# Hollow gripper for 200 mm wafers

**Who and why**
- Fabs that keep older ion implanters running need a new gripper for the transfer arm. It reaches in above one wafer, holds it by the rim and leaves its middle open.
- Volume: 60 a year.

**Wafer and stations**
- Notched wafer, 200 ± 0.2 × 0.725 mm, 53 g, lying within 0.3 mm of its taught place.
- Touch only the rim; cover at most the outer 3 mm.
- Free room under the rim: 1.5 mm.
- A sensor head 95 mm wide stands over the rim at 10°; leave that stretch open.

**Arm interface** (from wafer axis and mid-plane; angles counterclockwise from +x, seen from above)
- Mounting face centred at x −101.4, y 72.2, 7.6 mm up, facing 132°. In a horizontal row: four M3 screws at 8 mm pitch, reaching 8 mm, between two Ø3 dowel holes 40 mm apart.
- Air pad at x −122, y 44, 7.85 mm up, facing the gripper from 180°: Ø1.5 bore between two M2 screws 10 mm apart, in a horizontal row, reaching 3 mm.
- Clean dry air at 6 bar gauge; no wiring. The arm can be taught small moves in any direction.

**Targets**
- Hold the wafer at 3 g in its plane, and when air fails.
- Take a 50 N knock at any free end without bending.
- At most 250 × 270 × 18 mm and 350 g.
- 2,000 openings a day, one year between overhauls.
- Vacuum to 10⁻⁶ mbar, 15 to 80 °C; no air leak, no debris on the wafer.
- Surfaces that touch the wafer are renewed on the arm, without re-teaching.

**Maker**
- A vacuum-equipment firm with machining, sheet-metal, welding and clean-assembly shops, and suppliers of castings, mouldings, printed parts, ceramics, coatings and precision components.

---

**What 3 g and a lost air line ask for**

At 3 g the wafer pushes with 0.053 × 3 × 9.81 = 1.6 N, in any direction in its plane. Ledges under the rim would hold only by friction: at a coefficient of 0.3 the wafer slides at 0.3 g. Suction has nothing to work with in vacuum, and an electrostatic grip needs wiring. So I clamp the rim between three grooved fingers, two fixed at ±52° and one moving at 180°. The clamp must give 1.6 / sin 52° = 2.0 N, or a fixed finger can lose contact.

Since the wafer must stay put when air fails, a spring closes the grip and air opens it. A closed ring would hit the sensor head, so the frame is a C with a mouth 110 mm wide.

**Getting the rim out of the grooves**

Three moving fingers would allow a straight lift, but they need three drives, or a linkage round the whole C, and leave nothing fixed to set the wafer's centre. I keep one moving finger and use the arm's own motion. The finger lips reach 0.75 mm over the rim. With the grip open, the arm steps 2.35 mm along +x before it lifts. The fixed fingers then stand back by 2.35 × cos 52° = 1.45 mm. The moving finger opens 3.8 mm and keeps 1.45 mm after the step. All three lips clear the rim by 0.7 mm. The price is a step that must be taught: a straight lift hooks the wafer.

Fingers are turned PEEK, which insulates the wafer and keeps metal off it. Each is a round spool, so a worn one can be turned to a fresh place. Four PEEK pads with shallow cones stop a wafer by its edge if the gripper comes down too far.

**A drive inside the frame**

A piston with a sliding seal could leak into the chamber at every stroke. A welded bellows has no sliding seal. Mine is 8 mm outside and 4 mm inside, with a mean area of π/4 × 6² = 28.3 mm², so 6 bar gives 17 N. A 7 mm bellows would give 14.3 N, too little on the bench against the same spring and friction if the bellows is stiff.

Placed radially behind the finger, the drive has 18 mm between the finger's centre at 104 mm and the air pad at 122 mm. Bellows and spring alone take 16 + 12 = 28 mm. I therefore lay the drive along the straight front facet and turn its motion through a bell crank with arms of 20 and 11 mm. The rod moves 2.1 mm to open the finger by 3.8 mm, which keeps the bellows stroke short.

The spring has a rate of 0.84 N/mm and is compressed by 13.5 mm at the grip: 11.3 N. I estimate the bellows at 0.7 to 2.1 N/mm, and the order caps it at 1.4 N/mm, since a stiffer one takes too much of the grip. At the grip it is 1.3 mm short of its free length and takes back 0.9 to 1.8 N. In vacuum, the room air left inside takes another 2.8 N. That leaves 6.7 to 7.6 N on the rod and, times 11/20, 3.7 to 4.2 N at the rim. If friction takes a fifth, 2.9 to 3.3 N remains.

To open, the air must beat 13.6 to 14.2 N, which needs 4.8 to 5.0 bar on the bench and about 1 bar less in vacuum. No wafer loads the crank in that position.

The finger can follow 1.4 mm past the nominal grip. Heat takes 0.34 mm of this, because the aluminium frame outgrows the silicon. A 199.8 mm wafer takes 0.26, a notch at a finger about 0.3, and play and tolerances about 0.4.

The 316L push rod slides dry in two polyimide bearings that span 22 mm, the spring seat and the guide. A stem on the rod runs inside the bellows and keeps it from buckling sideways. At the open end, the rod's shoulder meets the polyimide seat. At the empty, shut end the stem meets the flange, metal on metal, but on the air side. The lever is 316L and turns on a polyimide bush; a polyimide roller on its pin runs in the rod's notch.

**Frame and cover**

The trough for the 9.4 mm bearings is 9.5 mm deep. With a 1.5 mm cover and a 1 mm floor, that makes the body 12 mm high. A solid C of this outline would weigh 13,700 mm² × 12 mm × 0.0027 g/mm³ = 440 g, well over the limit. I pocket it from below to 1.5 mm walls, with 5 mm ribs, and 4 mm diagonals against twist. Apart from the recesses for drive and lever, the root stays solid, and so do both tips.

A 50 N knock on the far tip acts 239 mm from the arm face. Over the 6 mm from screw row to face edge, four M3 share it at about 500 N each.

The cover lies flush in a rebate, held by 14 screws and notched round fingers and pads, so these change without touching it. Under the pivot and roller it has a tray 0.7 mm deep, which catches wear dust and clears the pivot screw's head by 0.5 mm. Clamp bay and drive breathe through the outer wall, away from the wafer.

**Making sixty a year**

Sixty bodies don't justify a casting pattern, and pores would trap gas. I mill 6061-T6 plate: plain side first, then all pockets, seats and outline from below, then the arm's holes on edge. This asks for pockets open from one side and round inside corners, R4.3 in the pockets and R1.6 in the troughs. The cover is milled from the same alloy.

PEEK and polyimide pieces are turned from rod, since moulds have no place at this number. The lever and the bellows flange are milled. The flange's two drillings meet at a right angle and need no plug. The rod is turned, then notched. Flange and rod have thin weld lips with a relief behind them, to suit the bellows' thin plies.

A specialist makes the bellows, with 56 folds of 0.075 mm alloy 625 and a measured rate of at most 1.4 N/mm, and another coils the spring from 304 wire. I buy the O-ring, dowels, drive pin, shoulder screw and 23 countersunk M2 screws. Screws and dowels are drilled through, so that blind holes don't hold gas.

**Order of assembly**

1. Press the dowels into the body.
2. Weld flange, bellows and rod in a jig that squares the notch; test for leaks with helium. Thread on spring, seat and guide.
3. Squeeze the spring, lower the drive into its troughs and fit the flange's two screws.
4. Press bush and pin into the lever and add the roller. Turn the body pockets down, raise the roller into the notch from below and fit the pivot screw.
5. Fit pads and fingers, then the cover, and last the O-ring.

**Against the brief**

- Rim contact: met for a held wafer; the grooves meet only the edge. Not yet shown if the gripper comes down too far while stepped aside over a wafer that lies 0.3 mm off. The two pads nearest the root then stand 1.8 mm further in, and on the fingers' circle their crowns would touch up to 0.6 mm in from the rim. All four pads therefore sit 0.7 mm further out, at 104.7 mm. Their crowns, 2.7 mm in radius, then stay at 104.7 − 2.7 − 1.8 = 100.2 mm, just outside the 100.1 mm of the largest wafer. The pads' fit on their screws, machining and the arm's error have to share that 0.1 mm; their sum must be worked out before release, and the crowns made smaller if it comes to more. The pads are 11.4 mm wide, so that their cones still reach in to 99 mm and catch a held wafer by its edge.
- Cover over the rim: met for a held wafer, at 2 mm. Missed during the side step, when the frame's root stands over the outer 4.35 mm. The frame's bore must be cut back by 4.35 + 0.3 + 0.1 − 3 = 1.75 mm at the root, tapering to nothing 75° to either side, which allows for a 200.2 mm wafer 0.3 mm off; this breaks into the lever's slot and bay on the wafer's side and takes most of the pocket walls there, so slot, walls, dust path, knock load and the way the two pads nearest the root pass the new rim have to be worked out anew.
- Station room: met. The finger tips reach 1.04 mm below the wafer, about 1.2 with pivot play.
- Wafer 0.3 mm out of place: met by calculation, with about 0.15 mm left after wafer tolerance and play. Machining and the arm's own error must fit into that, so it is to be tested.
- Sensor stretch: met, 110 mm mouth.
- Arm and air interfaces: met. M3 threads are 8.5 mm deep, M2 threads 3.5 mm.
- 3 g: met for a nominal wafer, at 2.9 N or more against 2.0 N. **To be tested at the worst corner,** the end of the follow travel with a stiff bellows. At 2.1 N/mm only about 1.5 N would remain there, which is why the order caps the rate at 1.4 N/mm. The cap leaves (10.6 − 2.8 − 2.9) × 11/20 × 0.8 = 2.2 N, of which the rod's own 6 g takes 0.1 N at 3 g: barely enough and with friction guessed, so the grip there must be measured before the arm runs at 3 g with small wafers in a hot chamber. If the cap takes thinner plies or more folds, their strength and life have to be proved.
- Air failure: the spring holds without air, within that same limit.
- Opening at 6 bar: met by calculation, with 20 N in vacuum against at most 14.2 N. On the bench there are 17 N, which leaves only 2.8 N for friction; to be tested.
- 50 N knock: to be tested. With the present bore I estimate 200 MPa at one spot of the inner wall, 0.7 of yield; leaning on the tip with over 70 N would bend it.
- Size: met, 227 × 243 × 15 mm.
- Mass: met, 300 g.
- A year at 2,000 openings a day: to be tested; the bellows needs a cycle test.
- Vacuum, leakage and debris: to be tested.
- 15 to 80 °C: to be tested hot, since the listed effects use 1.3 of the 1.4 mm follow.
- Renewal on the arm: met, one screw each from below; a new finger can shift by only 0.02 mm in its seat, so nothing is taught again. Fingers are changed as a set.

Two more limits remain. A wafer with a flat must arrive with the flat in the mouth, and the O-ring is renewed whenever the air line comes off.

The model below still has the bore that isn't cut back; this and the pads' clearance, not yet worked out, hold up its release.

design.py (build123d, millimetres) builds the pieces and their assembly, and ends with product, the parts list, where each made piece names the folder of its shop programs. Its other words: bodies: what moves as one, the first standing still; joins: how the copies of a body hold; joints: a tree, each at 0 in the pose drawn; stops: copies that meet at the end of a range; loops: pins that close a linkage; springs: their two ends; order: each copy with the way it comes from, and how far; show: about six seconds of the product at work; stands: false if it is held, hung or bolted down; mounted: what a wall, door or bench holds; along: threaded on before the wire is fixed; part_of: the larger machine; carries: the load of its use; yearly: how many are made in a year; spec: the ratings, loads, sizes and flows of such a product.

FILE: design.py
"""Hollow edge gripper for 200 mm wafers: a spring closes it, air opens it."""
from math import cos, radians, sin, tan

from build123d import *


# Body: origin on the wafer's axis, z = 0 at the underside
INNER_R, OUTER_R, HEIGHT = 98, 121.5, 12
SHARP_TIP_A, SHARP_TIP_CORNER = 45, (79.5, 86.5)
ROUND_TIP_A, ROUND_TIP_R = 336.5, 17
TIP_CORNER_A, ROOT_CORNER_A, FACET_A = 66, 156, 24
EDGE_BREAK = 0.3
WALL, RIM, FLOOR, POCKET_R = 1.5, 0.8, 1, 4.3
RIB_PITCH, RIB_W, BOSS_D = 26, 5, 13
RIB_ANGLES = [n * RIB_PITCH for n in (2, 3, 4, 5, -6, -5, -4, -3, -2, -1)]
BRACE_W, BRACE_ANGLES = 4, [n * RIB_PITCH for n in (3, 4, -6, -5, -4)]  # diagonals against twist
FLOOR_Z = HEIGHT - FLOOR

# Cover, notched so that it passes over fingers and pads
COVER_T, COVER_GAP, CORNER_R, VENT_D = 1.5, 0.1, 2.5, 2
NOTCH_W, PAD_NOTCH_W, CLAMP_NOTCH_X = 10.6, 12, -105.5
TRAY_DEPTH = 0.7  # keeps the wear dust of pivot and roller
OUTER_SCREW_R, ROOT_SCREW_AT = 115.5, Vector(-104, 16)

# Vented M2 screws (ISO 10642), pins (ISO 2338) and fits
SCREW_D, SCREW_CORE_D, SCREW_CLEAR_D, SINK_D = 2, 1.6, 2.4, 4.5
SCREW_L, FINGER_SCREW_L, BLEED_D = 6, 8, 0.5
THREAD_Z, CORE_Z = 8.5, 10  # ends of the body's threads and of their drilled holes
DOWEL_D, DOWEL_L, DRIVE_PIN_D, DRIVE_PIN_L = 3, 8, 2.5, 5
PLAY, PIN_TIGHT, BUSH_TIGHT, LEAD_IN = 0.04, 0.02, 0.05, 0.2

# Contacts for a notched 200 x 0.725 wafer (SEMI M1): 90 degree grooves and conical pads, which touch only its rim.
# A wafer with a flat must come from the orienter with that flat in the mouth of the C.
WAFER_D, WAFER_Z, GRIP_R = 200, -1.6, 104
FINGER_D, GROOVE_D, SHANK_D, PEEK_BORE_D = 9.5, 7.7, 5, 2.2
FINGER_TIP_Z, FINGER_HEAD_Z, FINGER_SEAT_Z, FINGER_SINK = -3, -0.3, 3, 1
PAD_D, PAD_T, PAD_SINK, CROWN_D, CROWN_H = 11.4, 2.4, 0.2, 5.4, 0.4
PAD_R = 104.7  # keeps the crowns off the wafer during the side step too
FINGER_ANGLES = [n * RIB_PITCH for n in (2, -2)]
PAD_ANGLES = [n * RIB_PITCH for n in (3, 5, -5, -3)]
# Hand-over, with the wafer at rest on its station: open, step the arm along +x, lift; picking is the reverse.
SIDE_STEP = 2.35  # all three lips then pass the rim by 0.7; any step from 1.25 to 3.05 frees it

# Clamp lever, a bell crank that hangs on a shoulder screw; only its long arm leaves the bay, through a close slot
LONG_ARM, SHORT_ARM = 20, 11
ARM_W, HUB_D, NOSE_D, ARM_GAP = 5, 9, 6.6, 0.4
LEVER_Z, LEVER_T, CRANK_T, CRANK_ROOT = 2, 4, 2, 5.5
DECK_Z, BAY_Y = 6.6, -15
BAY_VENT_A, BAY_VENT_W, BAY_VENT_Z = 195, 14, 4  # in the outer wall, away from the wafer
SHUT_A, OPEN_A = -4, 11  # at 0 the finger bears on a wafer; it can follow by 1.4 and opens by 3.8
PIVOT_D, PIVOT_L, PIVOT_HEAD_D, PIVOT_HEAD_T, PIVOT_THREAD_L = 3, 4, 5, 1.3, 3
PIVOT_THREAD_Z, PIVOT_CORE_Z = 10.25, 10.9
BUSH_D, BUSH_L, BUSH_FLANGE_D, BUSH_FLANGE_T = 6, 3.95, 8, 0.55  # 0.05 of end play keeps the finger level
BUSH_BORE = 3.1  # pressing the bush in closes it to 3.05
ROLLER_D, ROLLER_L = 5, 2.4
YOKE_W, YOKE_PAST = 5.08, 0.6  # the rod's notch for the roller, and how far it goes past the axis

# Actuator, in one line behind the front facet and walled off from the finger: flange, bellows, rod, spring, seat, guide
FLANGE_Y, FLANGE_GAP, FLANGE_END_GAP = 44, 0.5, 0.8
FLANGE_L, FLANGE_H, FLANGE_BACK = 14, 9, 4.25
PORT_X = -7  # stands 0.5 proud of the facet, so that the air line's pad bears on the flange alone
PORT_PITCH, PORT_THREAD_L, PORT_CORE_L = 10, 3.5, 4.7  # two M2 draw that pad down
EAR_X, EAR_T, EAR_HOLES = 10.5, 2.5, [(7.5, -4), (7.5, 4)]
AIR_D, AIR_PAST = 1.5, 1
ORING_BORE, ORING_CORD = 3, 1.5
GLAND_D, GLAND_DEPTH = 5.9, 1.13  # face seal for pressure from inside, squeezed 25% to a metal stop
BELLOWS_D, BELLOWS_BORE, BELLOWS_L = 8, 4, 16
BELLOWS_FREE, BELLOWS_FOLDS, BELLOWS_PLY = 17.3, 56, 0.075
BELLOWS_MAX_RATE = 1.4  # N/mm, a term of the order
LIP_T, RELIEF_D, RELIEF_W, SPIGOT_L = 0.25, 6.5, 1, 0.5  # both weld ends
ROD_D, ROD_L, CAP_T, STOP_D = 4, 44.5, 2.25, 5
STEM_D = 3.5  # inside the bellows, against squirm
SPRING_D, SPRING_WIRE, SPRING_COILS = 7.5, 0.7, 8
SPRING_L, SPRING_FREE = 12, 25.5  # 11.3 N as fitted
PILOT_D, ROD_PILOT_L, SEAT_PILOT_L, SEAT_T = 6, 1, 3, 2.5  # the pilots keep the coils 0.5 off the rod
GUIDE_Y, GUIDE_D, GUIDE_L, GUIDE_GAP = -7.5, 9.4, 6, 0.1
TROUGH_R, ROD_GAP = 1.6, 0.3
GUIDE_CHAMFER = TROUGH_R
AXIS_X, AXIS_Z = -GRIP_R - SHORT_ARM, (COVER_T + FLOOR_Z) / 2
ROD_SHUT, ROD_OPEN = (SHORT_ARM * sin(radians(a)) for a in (SHUT_A, OPEN_A))
STUB_L, STUB_Z, SPIGOT_D = LIP_T + RELIEF_W, FLANGE_H / 2, BELLOWS_BORE - PLAY
STUB_Y, FLANGE_Z = FLANGE_Y - FLANGE_L / 2 - STUB_L, AXIS_Z - STUB_Z
CAP_Y = STUB_Y - BELLOWS_L
SPRING_Y = CAP_Y - CAP_T
SEAT_Y = SPRING_Y - SPRING_L
STEM_L = BELLOWS_L - SPIGOT_L + ROD_SHUT  # shut stop: the stem meets the flange, on the air side
STOP_L = CAP_T + SPRING_L - SEAT_PILOT_L - ROD_OPEN  # open stop: the rod's shoulder meets the spring seat
# Troughs for bellows and spring, guide and rod, as (from y, to y, width)
TROUGHS = [(SEAT_Y - SEAT_T, FLANGE_Y, GUIDE_D + GUIDE_GAP),
           (GUIDE_Y - GUIDE_L, GUIDE_Y + GUIDE_GAP, GUIDE_D + GUIDE_GAP),
           (CAP_Y - ROD_L - ROD_OPEN - 1, SEAT_Y, ROD_D + 2 * ROD_GAP)]

# Face for the transfer arm, above the wafer's plane on the root's back facet: 4 x M3 in a row between two dowels
MOUNT_PITCH, MOUNT_D, MOUNT_CORE_D = 8, 3, 2.5
DOWEL_PITCH, DOWEL_DEPTH, DOWEL_PROUD = 40, 6, 3
MOUNT_A, FACET_L = ROOT_CORNER_A - FACET_A, OUTER_R * tan(radians(FACET_A))


def polar(radius, angle):
    return Vector(radius, 0).rotate(Axis.Z, angle)


MOUNT = Rot(Z=MOUNT_A) * Pos(OUTER_R, FACET_L / 2, HEIGHT / 2) * Rot(Y=90)
MOUNT_AT = [MOUNT * p for p in GridLocations(0, MOUNT_PITCH, 1, 4)]
DOWELS_AT = [MOUNT * p for p in GridLocations(0, DOWEL_PITCH, 1, 2)]
PORT = Pos(PORT_X, 0, STUB_Z) * Rot(Y=-90)
PORT_SCREWS_AT = [PORT * p for p in GridLocations(0, PORT_PITCH, 1, 2)]
PIVOT_AT, CLAMP_FINGER_AT, FLANGE_AT = Vector(-GRIP_R, -LONG_ARM), Vector(-GRIP_R, 0), Vector(AXIS_X, FLANGE_Y)
DRIVE_AT = Vector(AXIS_X, -LONG_ARM)
EARS_AT = [FLANGE_AT + p for p in EAR_HOLES]
FINGERS_AT = [polar(GRIP_R, a) for a in FINGER_ANGLES]
PADS_AT = [polar(PAD_R, a) for a in PAD_ANGLES]
NOTCHES_AT = [*((p, NOTCH_W) for p in (*FINGERS_AT, Vector(CLAMP_NOTCH_X, 0))),
              *((p, PAD_NOTCH_W) for p in PADS_AT)]
SCREWS_AT = [*(polar(OUTER_SCREW_R, a) for a in RIB_ANGLES[:-1]), ROOT_SCREW_AT,
             *(polar(GRIP_R, a) for a in RIB_ANGLES if a not in (*FINGER_ANGLES, *PAD_ANGLES))]
LOW = (Align.CENTER, Align.CENTER, Align.MIN)
HIGH = (Align.CENTER, Align.CENTER, Align.MAX)


def from_below(points, z=0):
    """Places for holes that enter at height z and run upward."""
    return Locations([Pos(p) * Pos(Z=z) * Rot(X=180) for p in points])


def outline(inset=0):
    """The C: two corners on tangent facets, one sharp tip and one round tip."""
    corner_r = OUTER_R / cos(radians(FACET_A))
    with BuildSketch() as plan:
        with BuildLine():
            bore = CenterArc((0, 0), INNER_R, SHARP_TIP_A, ROUND_TIP_A - SHARP_TIP_A)
            back = CenterArc((0, 0), OUTER_R, TIP_CORNER_A + FACET_A, ROOT_CORNER_A - TIP_CORNER_A - 2 * FACET_A)
            front = CenterArc((0, 0), OUTER_R, ROOT_CORNER_A + FACET_A, ROUND_TIP_A - ROOT_CORNER_A - FACET_A)
            Polyline(bore @ 0, SHARP_TIP_CORNER, polar(corner_r, TIP_CORNER_A), back @ 0)
            Polyline(back @ 1, polar(corner_r, ROOT_CORNER_A), front @ 0)
            Line(front @ 1, bore @ 1)
        make_face()
        fillet(plan.vertices().sort_by_distance(front @ 1)[0], ROUND_TIP_R)
        if inset:
            offset(amount=-inset)
    return plan.sketch


def sharp_corners(plan):
    """The vertices at which two edges don't run into each other smoothly."""
    def kinked(vertex):
        a, b = (e % end for e in plan.edges() for end in (0, 1) if (e @ end - Vector(vertex)).length < 0.001)
        return a.cross(b).length > 0.05
    return plan.vertices().filter_by(kinked)


def rebate():
    """The recess in which the cover lies flush."""
    with BuildSketch() as plan:
        add(outline(RIM))
        fillet(sharp_corners(plan), CORNER_R)
    return plan.sketch


def pockets():
    """The lightening pockets between the ribs, and last of all the bay of the clamp."""
    with BuildSketch() as plan:
        add(outline(WALL))
        for a in RIB_ANGLES:
            with Locations(Rot(Z=a) * Pos(OUTER_R, 0)):
                Rectangle(OUTER_R, RIB_W, mode=Mode.SUBTRACT)
        for a in BRACE_ANGLES:
            start, end = polar(INNER_R + WALL, a), polar(OUTER_R - WALL, a + RIB_PITCH)
            SlotCenterPoint((start + end) / 2, end, BRACE_W, mode=Mode.SUBTRACT)
        Polygon((0, BAY_Y), (0, 0), polar(2 * OUTER_R, max(RIB_ANGLES)), (-2 * OUTER_R, BAY_Y),
                align=None, mode=Mode.SUBTRACT)  # the root stays solid
        add(plan.faces().sort_by(SortBy.AREA)[:2], mode=Mode.SUBTRACT)  # and so do both tips
        with Locations(FINGERS_AT + PADS_AT):
            Circle(BOSS_D / 2, mode=Mode.SUBTRACT)
        offset(amount=-POCKET_R)  # in and out again rounds every corner
        offset(amount=POCKET_R)
    return plan.faces().sort_by_distance(PIVOT_AT, reverse=True)


def vents():
    """One under each lightening pocket; the clamp's bay and the actuator breathe through the outer wall."""
    return [pocket.center() for pocket in pockets()[:-1]]


def recess(x0, x1, y0, y1):
    with BuildSketch() as plan, Locations(((x0 + x1) / 2, (y0 + y1) / 2)):
        RectangleRounded(x1 - x0, y1 - y0, TROUGH_R)
    return plan.sketch


def recesses():
    """The actuator's troughs, the flange's window and the seat of its ear, and the bay's vent, as (plan, floor z)."""
    ends = [FLANGE_Y + side * (FLANGE_L / 2 + FLANGE_END_GAP) for side in (-1, 1)]
    past = OUTER_R + CORNER_R
    return [*((recess(AXIS_X - w / 2, AXIS_X + w / 2, y0, y1), AXIS_Z + w / 2) for y0, y1, w in TROUGHS),
            (recess(-past, AXIS_X + FLANGE_BACK + FLANGE_GAP, *ends), FLOOR_Z),
            (recess(AXIS_X, AXIS_X + EAR_X + FLANGE_GAP, *ends), FLANGE_Z + EAR_T),
            (Rot(Z=BAY_VENT_A) * recess(OUTER_R - POCKET_R, past, -BAY_VENT_W / 2, BAY_VENT_W / 2), BAY_VENT_Z)]


def arm_slots():
    """The room that the lever's long arm and nose sweep; nothing rubs in it."""
    shut, opened = (PIVOT_AT + polar(LONG_ARM, 90 + a) for a in (SHUT_A, OPEN_A))
    slots = []
    for start, end, width in ((PIVOT_AT, shut, ARM_W), (PIVOT_AT, opened, ARM_W), (shut, opened, NOSE_D)):
        with BuildSketch() as plan:
            SlotCenterPoint((start + end) / 2, end, width + 2 * ARM_GAP)
        slots.append(plan.sketch)
    return slots


def make_body():
    *lightening, bay = pockets()
    cuts = [(rebate(), COVER_T), (Sketch(lightening), FLOOR_Z), *((p, DECK_Z) for p in (bay, *arm_slots())), *recesses()]
    with BuildPart() as body:
        extrude(outline(), HEIGHT)
        chamfer(body.edges().group_by(Axis.Z)[-1], EDGE_BREAK)
        for plan, depth in cuts:
            extrude(plan, depth, dir=(0, 0, 1), mode=Mode.SUBTRACT)
        with from_below(SCREWS_AT + PADS_AT + FINGERS_AT + EARS_AT):
            CounterBoreHole(SCREW_CORE_D / 2, SCREW_D / 2, THREAD_Z, CORE_Z)
        with from_below(FINGERS_AT):
            Hole(SHANK_D / 2, FINGER_SEAT_Z)
        with from_below([PIVOT_AT]):
            CounterBoreHole(SCREW_CORE_D / 2, SCREW_D / 2, PIVOT_THREAD_Z, PIVOT_CORE_Z)
        with Locations(DOWELS_AT):
            Hole((DOWEL_D - PIN_TIGHT) / 2, DOWEL_DEPTH)
        with Locations(MOUNT_AT):
            CounterBoreHole(MOUNT_CORE_D / 2, MOUNT_D / 2, THREAD_Z, CORE_Z)
    return body.part


def cover_plan():
    with BuildSketch() as plan:
        add(rebate())
        offset(amount=-COVER_GAP)
        for place, width in NOTCHES_AT:
            SlotCenterPoint(place.normalized() * INNER_R, place, width, mode=Mode.SUBTRACT)
    return plan.sketch


def make_cover():
    with BuildPart() as cover:
        extrude(cover_plan(), COVER_T)
        extrude(Pos(Z=COVER_T) * pockets()[-1], TRAY_DEPTH, dir=(0, 0, -1), mode=Mode.SUBTRACT)
        with from_below(SCREWS_AT):
            CounterSinkHole(SCREW_CLEAR_D / 2, SINK_D / 2, counter_sink_angle=90)
        with from_below(vents()):
            Hole(VENT_D / 2)
    return cover.part


def make_finger():
    """A grooved spool; a worn one is turned on its screw to a fresh place."""
    flank = (FINGER_D - GROOVE_D) / 2
    with BuildPart() as finger:
        with Locations((0, 0, FINGER_HEAD_Z)):
            Cylinder(FINGER_D / 2, FINGER_HEAD_Z - FINGER_TIP_Z, align=HIGH)
            Cylinder((SHANK_D - PLAY) / 2, FINGER_SEAT_Z - FINGER_HEAD_Z, align=LOW)
        rims = finger.edges().filter_by(GeomType.CIRCLE).sort_by(Axis.Z)
        chamfer([rims[0], rims[-1]], LEAD_IN)
        with BuildSketch(Plane.XZ), Locations((GROOVE_D / 2, WAFER_Z)):
            Polygon((0, 0), (flank, -flank), (flank, flank), align=None)
        revolve(mode=Mode.SUBTRACT)
        with from_below([(0, 0)], FINGER_TIP_Z):
            CounterSinkHole(PEEK_BORE_D / 2, SINK_D / 2 + FINGER_SINK, counter_sink_angle=90)
    return finger.part


def make_wear_pad():
    """Its cone stops a rising wafer by the edge, short of the metal and within the mouths of the grooves."""
    with BuildPart() as pad:
        Cylinder(PAD_D / 2, PAD_T - CROWN_H, align=LOW)
        with Locations((0, 0, PAD_T)):
            Cone(PAD_D / 2, CROWN_D / 2, CROWN_H, align=HIGH)
            CounterSinkHole(PEEK_BORE_D / 2, SINK_D / 2 + PAD_SINK, counter_sink_angle=90)
    return pad.part


def lever_plan():
    with BuildSketch() as plan:
        for end in (Vector(0, LONG_ARM), Vector(-SHORT_ARM, 0)):
            SlotCenterPoint(end / 2, end, ARM_W)
        fillet(sharp_corners(plan), CORNER_R)
        with Locations((0, LONG_ARM)):
            Circle(NOSE_D / 2)
        Circle(HUB_D / 2)
        fillet(sharp_corners(plan), CORNER_R)
    return plan.sketch


def make_clamp_lever():
    with BuildPart() as lever:
        extrude(lever_plan(), LEVER_T)
        with Locations((-CRANK_ROOT, 0, CRANK_T)):  # the short arm passes under the push rod
            Box(SHORT_ARM, 2 * HUB_D, LEVER_T, align=(Align.MAX, Align.CENTER, Align.MIN), mode=Mode.SUBTRACT)
        Hole(BUSH_D / 2)
        with Locations((-SHORT_ARM, 0)):
            Hole((DRIVE_PIN_D - PIN_TIGHT) / 2)
        with from_below([(0, LONG_ARM)]):
            CounterBoreHole(SCREW_D / 2, SHANK_D / 2, FINGER_SEAT_Z - LEVER_Z)
    return lever.part


def make_pivot_bush():
    with BuildPart() as bush:
        Cylinder(BUSH_FLANGE_D / 2, BUSH_FLANGE_T, align=LOW)
        Cylinder((BUSH_D + BUSH_TIGHT) / 2, BUSH_L, align=LOW)
        chamfer(bush.edges().sort_by(Axis.Z)[-1], LEAD_IN)
        Hole(BUSH_BORE / 2)
    return bush.part


def make_roller():
    with BuildPart() as roller:
        Cylinder(ROLLER_D / 2, ROLLER_L, align=LOW)
        chamfer(roller.edges().sort_by(Axis.Z)[-1], LEAD_IN)
        Hole((DRIVE_PIN_D + PLAY) / 2)
    return roller.part


def sleeve(outside, bore, length):
    with BuildPart() as part:
        Cylinder(outside / 2, length, align=LOW)
        Hole(bore / 2)
    return part.part


def make_bellows():
    return sleeve(BELLOWS_D, BELLOWS_BORE, BELLOWS_L)


def make_closing_spring():
    return sleeve(SPRING_D, SPRING_D - 2 * SPRING_WIRE, SPRING_L)


def make_rod_guide():
    with BuildPart() as guide:
        Cylinder(GUIDE_D / 2, GUIDE_L, align=LOW)
        chamfer(guide.edges().filter_by(GeomType.CIRCLE), GUIDE_CHAMFER)
        Hole(ROD_D / 2)
    return guide.part


def make_spring_seat():
    """Centres the spring, and is the rod's second bearing and its open stop."""
    with BuildPart() as seat:
        Cylinder(GUIDE_D / 2, SEAT_T, align=HIGH)
        chamfer(seat.edges().sort_by(Axis.Z)[0], GUIDE_CHAMFER)
        Cylinder(PILOT_D / 2, SEAT_PILOT_L, align=LOW)
        Hole(ROD_D / 2)
        chamfer(seat.edges().group_by(Axis.Z)[-1], LEAD_IN)
    return seat.part


def weld_end():
    """A thin lip with a heat relief behind it, and a spigot that centres the bellows, which lies below z = 0."""
    with BuildPart() as end:
        Cylinder(BELLOWS_D / 2, LIP_T, align=LOW)
        Cylinder(RELIEF_D / 2, STUB_L, align=LOW)
        Cylinder(SPIGOT_D / 2, SPIGOT_L, align=HIGH)
    return end.part


def make_push_rod():
    """Its head closes the bellows and seats the spring; its notch takes the roller."""
    with BuildPart() as rod:
        add(weld_end())
        with Locations((0, 0, STUB_L)):
            Cylinder(BELLOWS_D / 2, CAP_T - STUB_L, align=LOW)
        for diameter, length in ((PILOT_D, CAP_T + ROD_PILOT_L), (STOP_D, STOP_L), (ROD_D - PLAY, ROD_L)):
            Cylinder(diameter / 2, length, align=LOW)
        Cylinder(STEM_D / 2, STEM_L, align=HIGH)
        rims = rod.edges().sort_by(Axis.Z)
        chamfer([rims[0], rims[-1]], EDGE_BREAK)
        with Locations((0, YOKE_PAST, CAP_Y + LONG_ARM)):
            Box(BELLOWS_D, ROD_D, YOKE_W, align=(Align.CENTER, Align.MAX, Align.CENTER), mode=Mode.SUBTRACT)
    return rod.part


def flange_plan(stock=0):
    """Stock is left on the front for the weld end."""
    with BuildSketch() as plan, Locations(((PORT_X + EAR_X) / 2, -stock / 2)):
        Rectangle(EAR_X - PORT_X, FLANGE_L + stock)
    return plan.sketch


def make_bellows_flange():
    """Leads the air from the port in its outer face round a corner into the bellows."""
    stub = Pos(0, STUB_Y - FLANGE_Y, STUB_Z)
    with BuildPart() as flange:
        extrude(flange_plan(), FLANGE_H)
        with Locations((FLANGE_BACK, 0, EAR_T)):
            Box(EAR_X, FLANGE_L, FLANGE_H, align=(Align.MIN, Align.CENTER, Align.MIN), mode=Mode.SUBTRACT)
        add(stub * Rot(X=-90) * weld_end())
        with Locations(stub * Rot(X=90)):
            Hole(AIR_D / 2, FLANGE_Y - STUB_Y + AIR_PAST)
            Box(BELLOWS_D, AIR_D, SPIGOT_L, align=LOW, mode=Mode.SUBTRACT)  # lets the air past the resting stem
        with Locations(PORT):
            CounterBoreHole(AIR_D / 2, GLAND_D / 2, GLAND_DEPTH, AIR_PAST - PORT_X)
        with Locations(PORT_SCREWS_AT):
            CounterBoreHole(SCREW_CORE_D / 2, SCREW_D / 2, PORT_THREAD_L, PORT_CORE_L)
        with from_below(EAR_HOLES):
            CounterSinkHole(SCREW_CLEAR_D / 2, SINK_D / 2, counter_sink_angle=90)
    return flange.part


def make_vented_screw(length):
    with BuildPart() as screw:
        Cone(SCREW_D / 2, SINK_D / 2, (SINK_D - SCREW_D) / 2, align=HIGH)
        Cylinder(SCREW_D / 2, length, align=HIGH)
        with BuildSketch():
            RegularPolygon(0.65, 6, major_radius=False)
        extrude(amount=-0.9, mode=Mode.SUBTRACT)
        Hole(BLEED_D / 2)
    return screw.part


def make_pivot_screw():
    with BuildPart() as screw:
        Cylinder(SCREW_D / 2, PIVOT_THREAD_L, align=HIGH)
        Cylinder(PIVOT_D / 2, PIVOT_L, align=LOW)
        with Locations((0, 0, PIVOT_L)):
            Cylinder(PIVOT_HEAD_D / 2, PIVOT_HEAD_T, align=LOW)
        with BuildSketch(Plane.XY.offset(PIVOT_L)):
            RegularPolygon(0.75, 6, major_radius=False)
        extrude(amount=PIVOT_HEAD_T, mode=Mode.SUBTRACT)
        Hole(BLEED_D / 2)
    return screw.part


def make_pin(diameter, length, vented=False):
    with BuildPart() as pin:
        Cylinder(diameter / 2, length, align=LOW)
        chamfer(pin.edges().filter_by(GeomType.CIRCLE), diameter / 10)
        if vented:
            Hole(BLEED_D / 2)
    return pin.part


def make_o_ring():
    with BuildPart() as ring:
        Torus((ORING_BORE + ORING_CORD) / 2, ORING_CORD / 2)
    return ring.part


def at(point=(0, 0), z=0):
    """From the body's coordinates to the product's, in which the finger tips touch the floor."""
    return Vector(point) + (0, 0, z - FINGER_TIP_Z)


def on_axis(y):
    return at((AXIS_X, y), AXIS_Z)


def copies(name, count):
    return [f"{name}-{n + 1}" for n in range(count)]


if __name__ == "__main__":
    finger, pad, dowel = make_finger(), make_wear_pad(), make_pin(DOWEL_D, DOWEL_L, vented=True)
    short_screw, long_screw = make_vented_screw(SCREW_L), make_vented_screw(FINGER_SCREW_L)
    head_down, lying = Rot(X=180), Rot(X=90)
    contacts = (*FINGERS_AT, CLAMP_FINGER_AT)
    assembly = Compound(children=[
        Pos(at()) * make_body(),  # Body-1
        Pos(at()) * make_cover(),  # Cover-1
        *[Pos(at(p)) * finger for p in contacts],  # Finger
        *[Pos(at(p, COVER_T)) * head_down * pad for p in PADS_AT],  # Wear pad
        Pos(at(PIVOT_AT, LEVER_Z)) * make_clamp_lever(),  # Clamp lever-1
        Pos(at(PIVOT_AT, LEVER_Z + LEVER_T + BUSH_FLANGE_T)) * head_down * make_pivot_bush(),  # Pivot bush-1
        Pos(at(PIVOT_AT, DECK_Z)) * head_down * make_pivot_screw(),  # Pivot screw-1
        Pos(at(FLANGE_AT, FLANGE_Z)) * make_bellows_flange(),  # Bellows flange-1
        Pos(on_axis(STUB_Y)) * lying * make_bellows(),  # Bellows-1
        Pos(on_axis(CAP_Y)) * lying * make_push_rod(),  # Push rod-1
        Pos(on_axis(SPRING_Y)) * lying * make_closing_spring(),  # Closing spring-1
        Pos(on_axis(SEAT_Y)) * lying * head_down * make_spring_seat(),  # Spring seat-1
        Pos(on_axis(GUIDE_Y)) * lying * make_rod_guide(),  # Rod guide-1
        Pos(at(DRIVE_AT, COVER_T)) * make_pin(DRIVE_PIN_D, DRIVE_PIN_L),  # Drive pin-1
        Pos(at(DRIVE_AT, LEVER_Z + CRANK_T)) * make_roller(),  # Roller-1
        Pos(at(FLANGE_AT, FLANGE_Z)) * PORT * Pos(Z=ORING_CORD / 2 - GLAND_DEPTH) * make_o_ring(),  # O-ring-1
        *[Pos(at()) * place * Pos(Z=DOWEL_PROUD - DOWEL_L) * dowel for place in DOWELS_AT],  # Mounting dowel
        *[Pos(at(p, FLANGE_Z)) * head_down * short_screw for p in EARS_AT],  # Flange screw
        *[Pos(at(p)) * head_down * short_screw for p in SCREWS_AT],  # Cover screw
        *[Pos(at(p, COVER_T - PAD_T + PAD_SINK)) * head_down * short_screw for p in PADS_AT],  # Pad screw
        *[Pos(at(p, FINGER_TIP_Z + FINGER_SINK)) * head_down * long_screw for p in contacts],  # Finger screw
    ])

BELOW, ABOVE = {"from": [0, 0, -1], "travel": 20}, {"from": [0, 0, 1], "travel": 10}
ALONG_ROD = {"from": [0, -1, 0], "travel": 50}
PORT_AT = on_axis(FLANGE_Y) + (PORT_X, 0, 0)
product = {
    "name": "200 mm hollow wafer gripper",
    "yearly": 60,
    "part_of": "wafer transfer arm of an ion implanter",
    "stands": False,
    "mounted": ["Body-1"],  # by its root only; the four M3, the air line and its two M2 belong to the arm
    "pieces": {
        "Body": {"folder": "body", "material": "aluminium 6061-T6", "finish": "aluminium"},
        "Cover": {"folder": "cover", "material": "aluminium 6061-T6", "finish": "aluminium"},
        "Finger": {"folder": "finger", "material": "PEEK", "finish": "#b9a88c plastic"},
        "Wear pad": {"folder": "wear_pad", "material": "PEEK", "finish": "#b9a88c plastic"},
        "Clamp lever": {"folder": "clamp_lever", "material": "stainless steel 316L", "finish": "stainless steel"},
        "Pivot bush": {"folder": "pivot_bush", "material": "polyimide", "finish": "#7a4a1e plastic"},
        "Roller": {"folder": "roller", "material": "polyimide", "finish": "#7a4a1e plastic"},
        "Rod guide": {"folder": "rod_guide", "material": "polyimide", "finish": "#7a4a1e plastic"},
        "Spring seat": {"folder": "spring_seat", "material": "polyimide", "finish": "#7a4a1e plastic"},
        "Push rod": {"folder": "push_rod", "material": "stainless steel 316L", "finish": "stainless steel"},
        "Bellows": {"folder": "bellows", "material": "nickel alloy 625", "finish": "stainless steel"},
        "Bellows flange": {"folder": "bellows_flange", "material": "stainless steel 316L", "finish": "stainless steel"},
        "Closing spring": {"folder": "closing_spring", "material": "stainless steel 304", "finish": "stainless steel"},
        "Pivot screw": {"bought": "low-head shoulder screw 3x4, M2, A4 vented, PCTFE locking patch",
                        "material": "stainless steel 316", "finish": "stainless steel",
                        "threads": [{"male": True, "d": SCREW_D, "pitch": 0.4,
                                     "from": [0, 0, 0], "to": [0, 0, -PIVOT_THREAD_L]}]},
        "Mounting dowel": {"bought": "ISO2338 3x8 A4 vented", "finish": "stainless steel"},
        "Drive pin": {"bought": "ISO2338 2.5x5 A4", "finish": "stainless steel"},
        "O-ring": {"bought": "ORING 3x1.5", "material": "rubber FKM"},
        "Flange screw": {"bought": "ISO10642 M2x6 A4 vented, PCTFE locking patch", "finish": "stainless steel"},
        "Cover screw": {"bought": "ISO10642 M2x6 A4 vented, PCTFE locking patch", "finish": "stainless steel"},
        "Pad screw": {"bought": "ISO10642 M2x6 A4 vented, PCTFE locking patch", "finish": "stainless steel"},
        "Finger screw": {"bought": "ISO10642 M2x8 A4 vented, PCTFE locking patch", "finish": "stainless steel"},
    },
    "bodies": {
        "frame": ["Body-1"],
        "lever": ["Clamp lever-1", "Pivot bush-1", "Finger-3", "Finger screw-3", "Drive pin-1",
                  "Roller-1"],  # the roller turns freely on its pin
        "rod": ["Push rod-1"],
    },
    "joins": [
        *[[pin, "Body-1", "press"] for pin in copies("Mounting dowel", 2)],
        ["Pivot bush-1", "Clamp lever-1", "press"],
        ["Drive pin-1", "Clamp lever-1", "press"],
        # a laser weld; a second one seals the bellows to the push rod and keeps the rod from turning
        ["Bellows-1", "Bellows flange-1", "weld"],
        # the ring only sticks in its gland by 0.1 of oversize until the air line's pad squeezes it
        ["O-ring-1", "Bellows flange-1", "press"],
    ],
    # 0 is the grip on a wafer, which isn't drawn; empty, the spring takes both joints to the shut stop
    "joints": [
        {"name": "stroke", "type": "slide", "on": "frame", "moves": "rod", "at": on_axis(GUIDE_Y),
         "axis": [0, -1, 0], "range": [ROD_SHUT, ROD_OPEN]},
        {"name": "clamp", "type": "hinge", "on": "frame", "moves": "lever", "at": at(PIVOT_AT, LEVER_Z),
         "axis": [0, 0, 1], "range": [SHUT_A, OPEN_A]},
    ],
    "loops": [{"between": ["rod", "lever"], "type": "slot", "at": at(DRIVE_AT, AXIS_Z),
               "axis": [0, 0, 1], "along": [1, 0, 0]}],
    "stops": [{"joint": "stroke", "at": ROD_SHUT, "between": ["Push rod-1", "Bellows flange-1"]},
              {"joint": "stroke", "at": ROD_OPEN, "between": ["Push rod-1", "Spring seat-1"]}],
    "springs": [{"copy": "Closing spring-1", "from": ["rod", on_axis(SPRING_Y)], "to": ["frame", on_axis(SEAT_Y)]},
                {"copy": "Bellows-1", "from": ["frame", on_axis(STUB_Y)], "to": ["rod", on_axis(CAP_Y)]}],
    "order": [
        {"put": ["Body-1"]},
        {"put": copies("Mounting dowel", 2), "from": polar(1, MOUNT_A), "travel": 10},
        {"group": "actuator", "steps": [
            {"put": ["Bellows flange-1"]},
            *[{"put": [c], **ALONG_ROD}
              for c in ("Bellows-1", "Push rod-1", "Closing spring-1", "Spring seat-1", "Rod guide-1")]]},
        {"put": ["@actuator"], **BELOW},  # with the seat held back against the spring; the rod then rests on its stem
        {"put": copies("Flange screw", 2), **BELOW},
        {"group": "clamp", "steps": [{"put": ["Clamp lever-1"]}, {"put": ["Pivot bush-1", "Drive pin-1"], **ABOVE},
                                     {"put": ["Roller-1"], **ABOVE}]},
        {"put": ["@clamp"], **BELOW},  # roller upward, so that it stays on its pin
        {"put": ["Pivot screw-1"], **BELOW},
        {"put": copies("Wear pad", 4) + copies("Finger", 3), **BELOW},
        {"put": copies("Pad screw", 4) + copies("Finger screw", 3), **BELOW},
        {"put": ["Cover-1"], **BELOW},
        {"put": copies("Cover screw", len(SCREWS_AT)), **BELOW},
        {"put": ["O-ring-1"], "from": [-1, 0, 0], "travel": 10},
    ],
    "show": [{"move": {"stroke": s}, "seconds": 1.2} for s in (ROD_OPEN, 0, ROD_OPEN, ROD_SHUT, 0)],
    "carries": [{"on": copies("Finger", 3), "newtons": 1.6}],  # a wafer of 53 g at 3 g
    "spec": {
        "wafer": WAFER_D,
        "mbar": 1e-6,
        "bar": 6,
        "range_c": [15, 80],
        "vacuum": ["Body-1", "Cover-1", "Bellows-1", "Bellows flange-1", "Push rod-1", "Clamp lever-1",
                   "Closing spring-1", "Spring seat-1", "Rod guide-1", "Pivot bush-1", "Roller-1", "O-ring-1",
                   *copies("Finger", 3), *copies("Wear pad", 4)],  # and every screw and pin
        "mates": [
            ["Body-1", "M3"],
            ["Bellows flange-1", "M2"],
            ["Bellows flange-1", "air port", PORT_AT, [-1, 0, 0]],
            # the wafer hangs in the grooves of three fingers, not in a pocket, and enters by the side step
            ["Finger-1", "wafer pocket 200", at(z=WAFER_Z), [0, 0, -1]],
        ],
        "hand_over": {"wafers": "notched, or with the flat in the mouth", "side_step": [SIDE_STEP, 0, 0],
                      "place": "open, side step, lift", "pick": "open, lower, step back, close"},
        "size": [227, 243, 15],
        "grams": 300,
        # the air only opens, with 17 N at 6 bar; the spring grips, with 3.7 to 4.2 N in vacuum before friction
        "work": [{"drive": "stroke", "by": "fluid", "out": "clamp", "travel": OPEN_A - SHUT_A, "rated": 17}],
        # a dead end: the arm's valve fills and vents the bellows through the one port
        "flows": [{"of": "air", "bar": 6, "in": PORT_AT + (2, 0, 0), "out": on_axis(STUB_Y), "bore": AIR_D}],
        "loads": [{"in": "Bellows-1", "bar": 7}],  # 6 bar of air against vacuum
    },
}
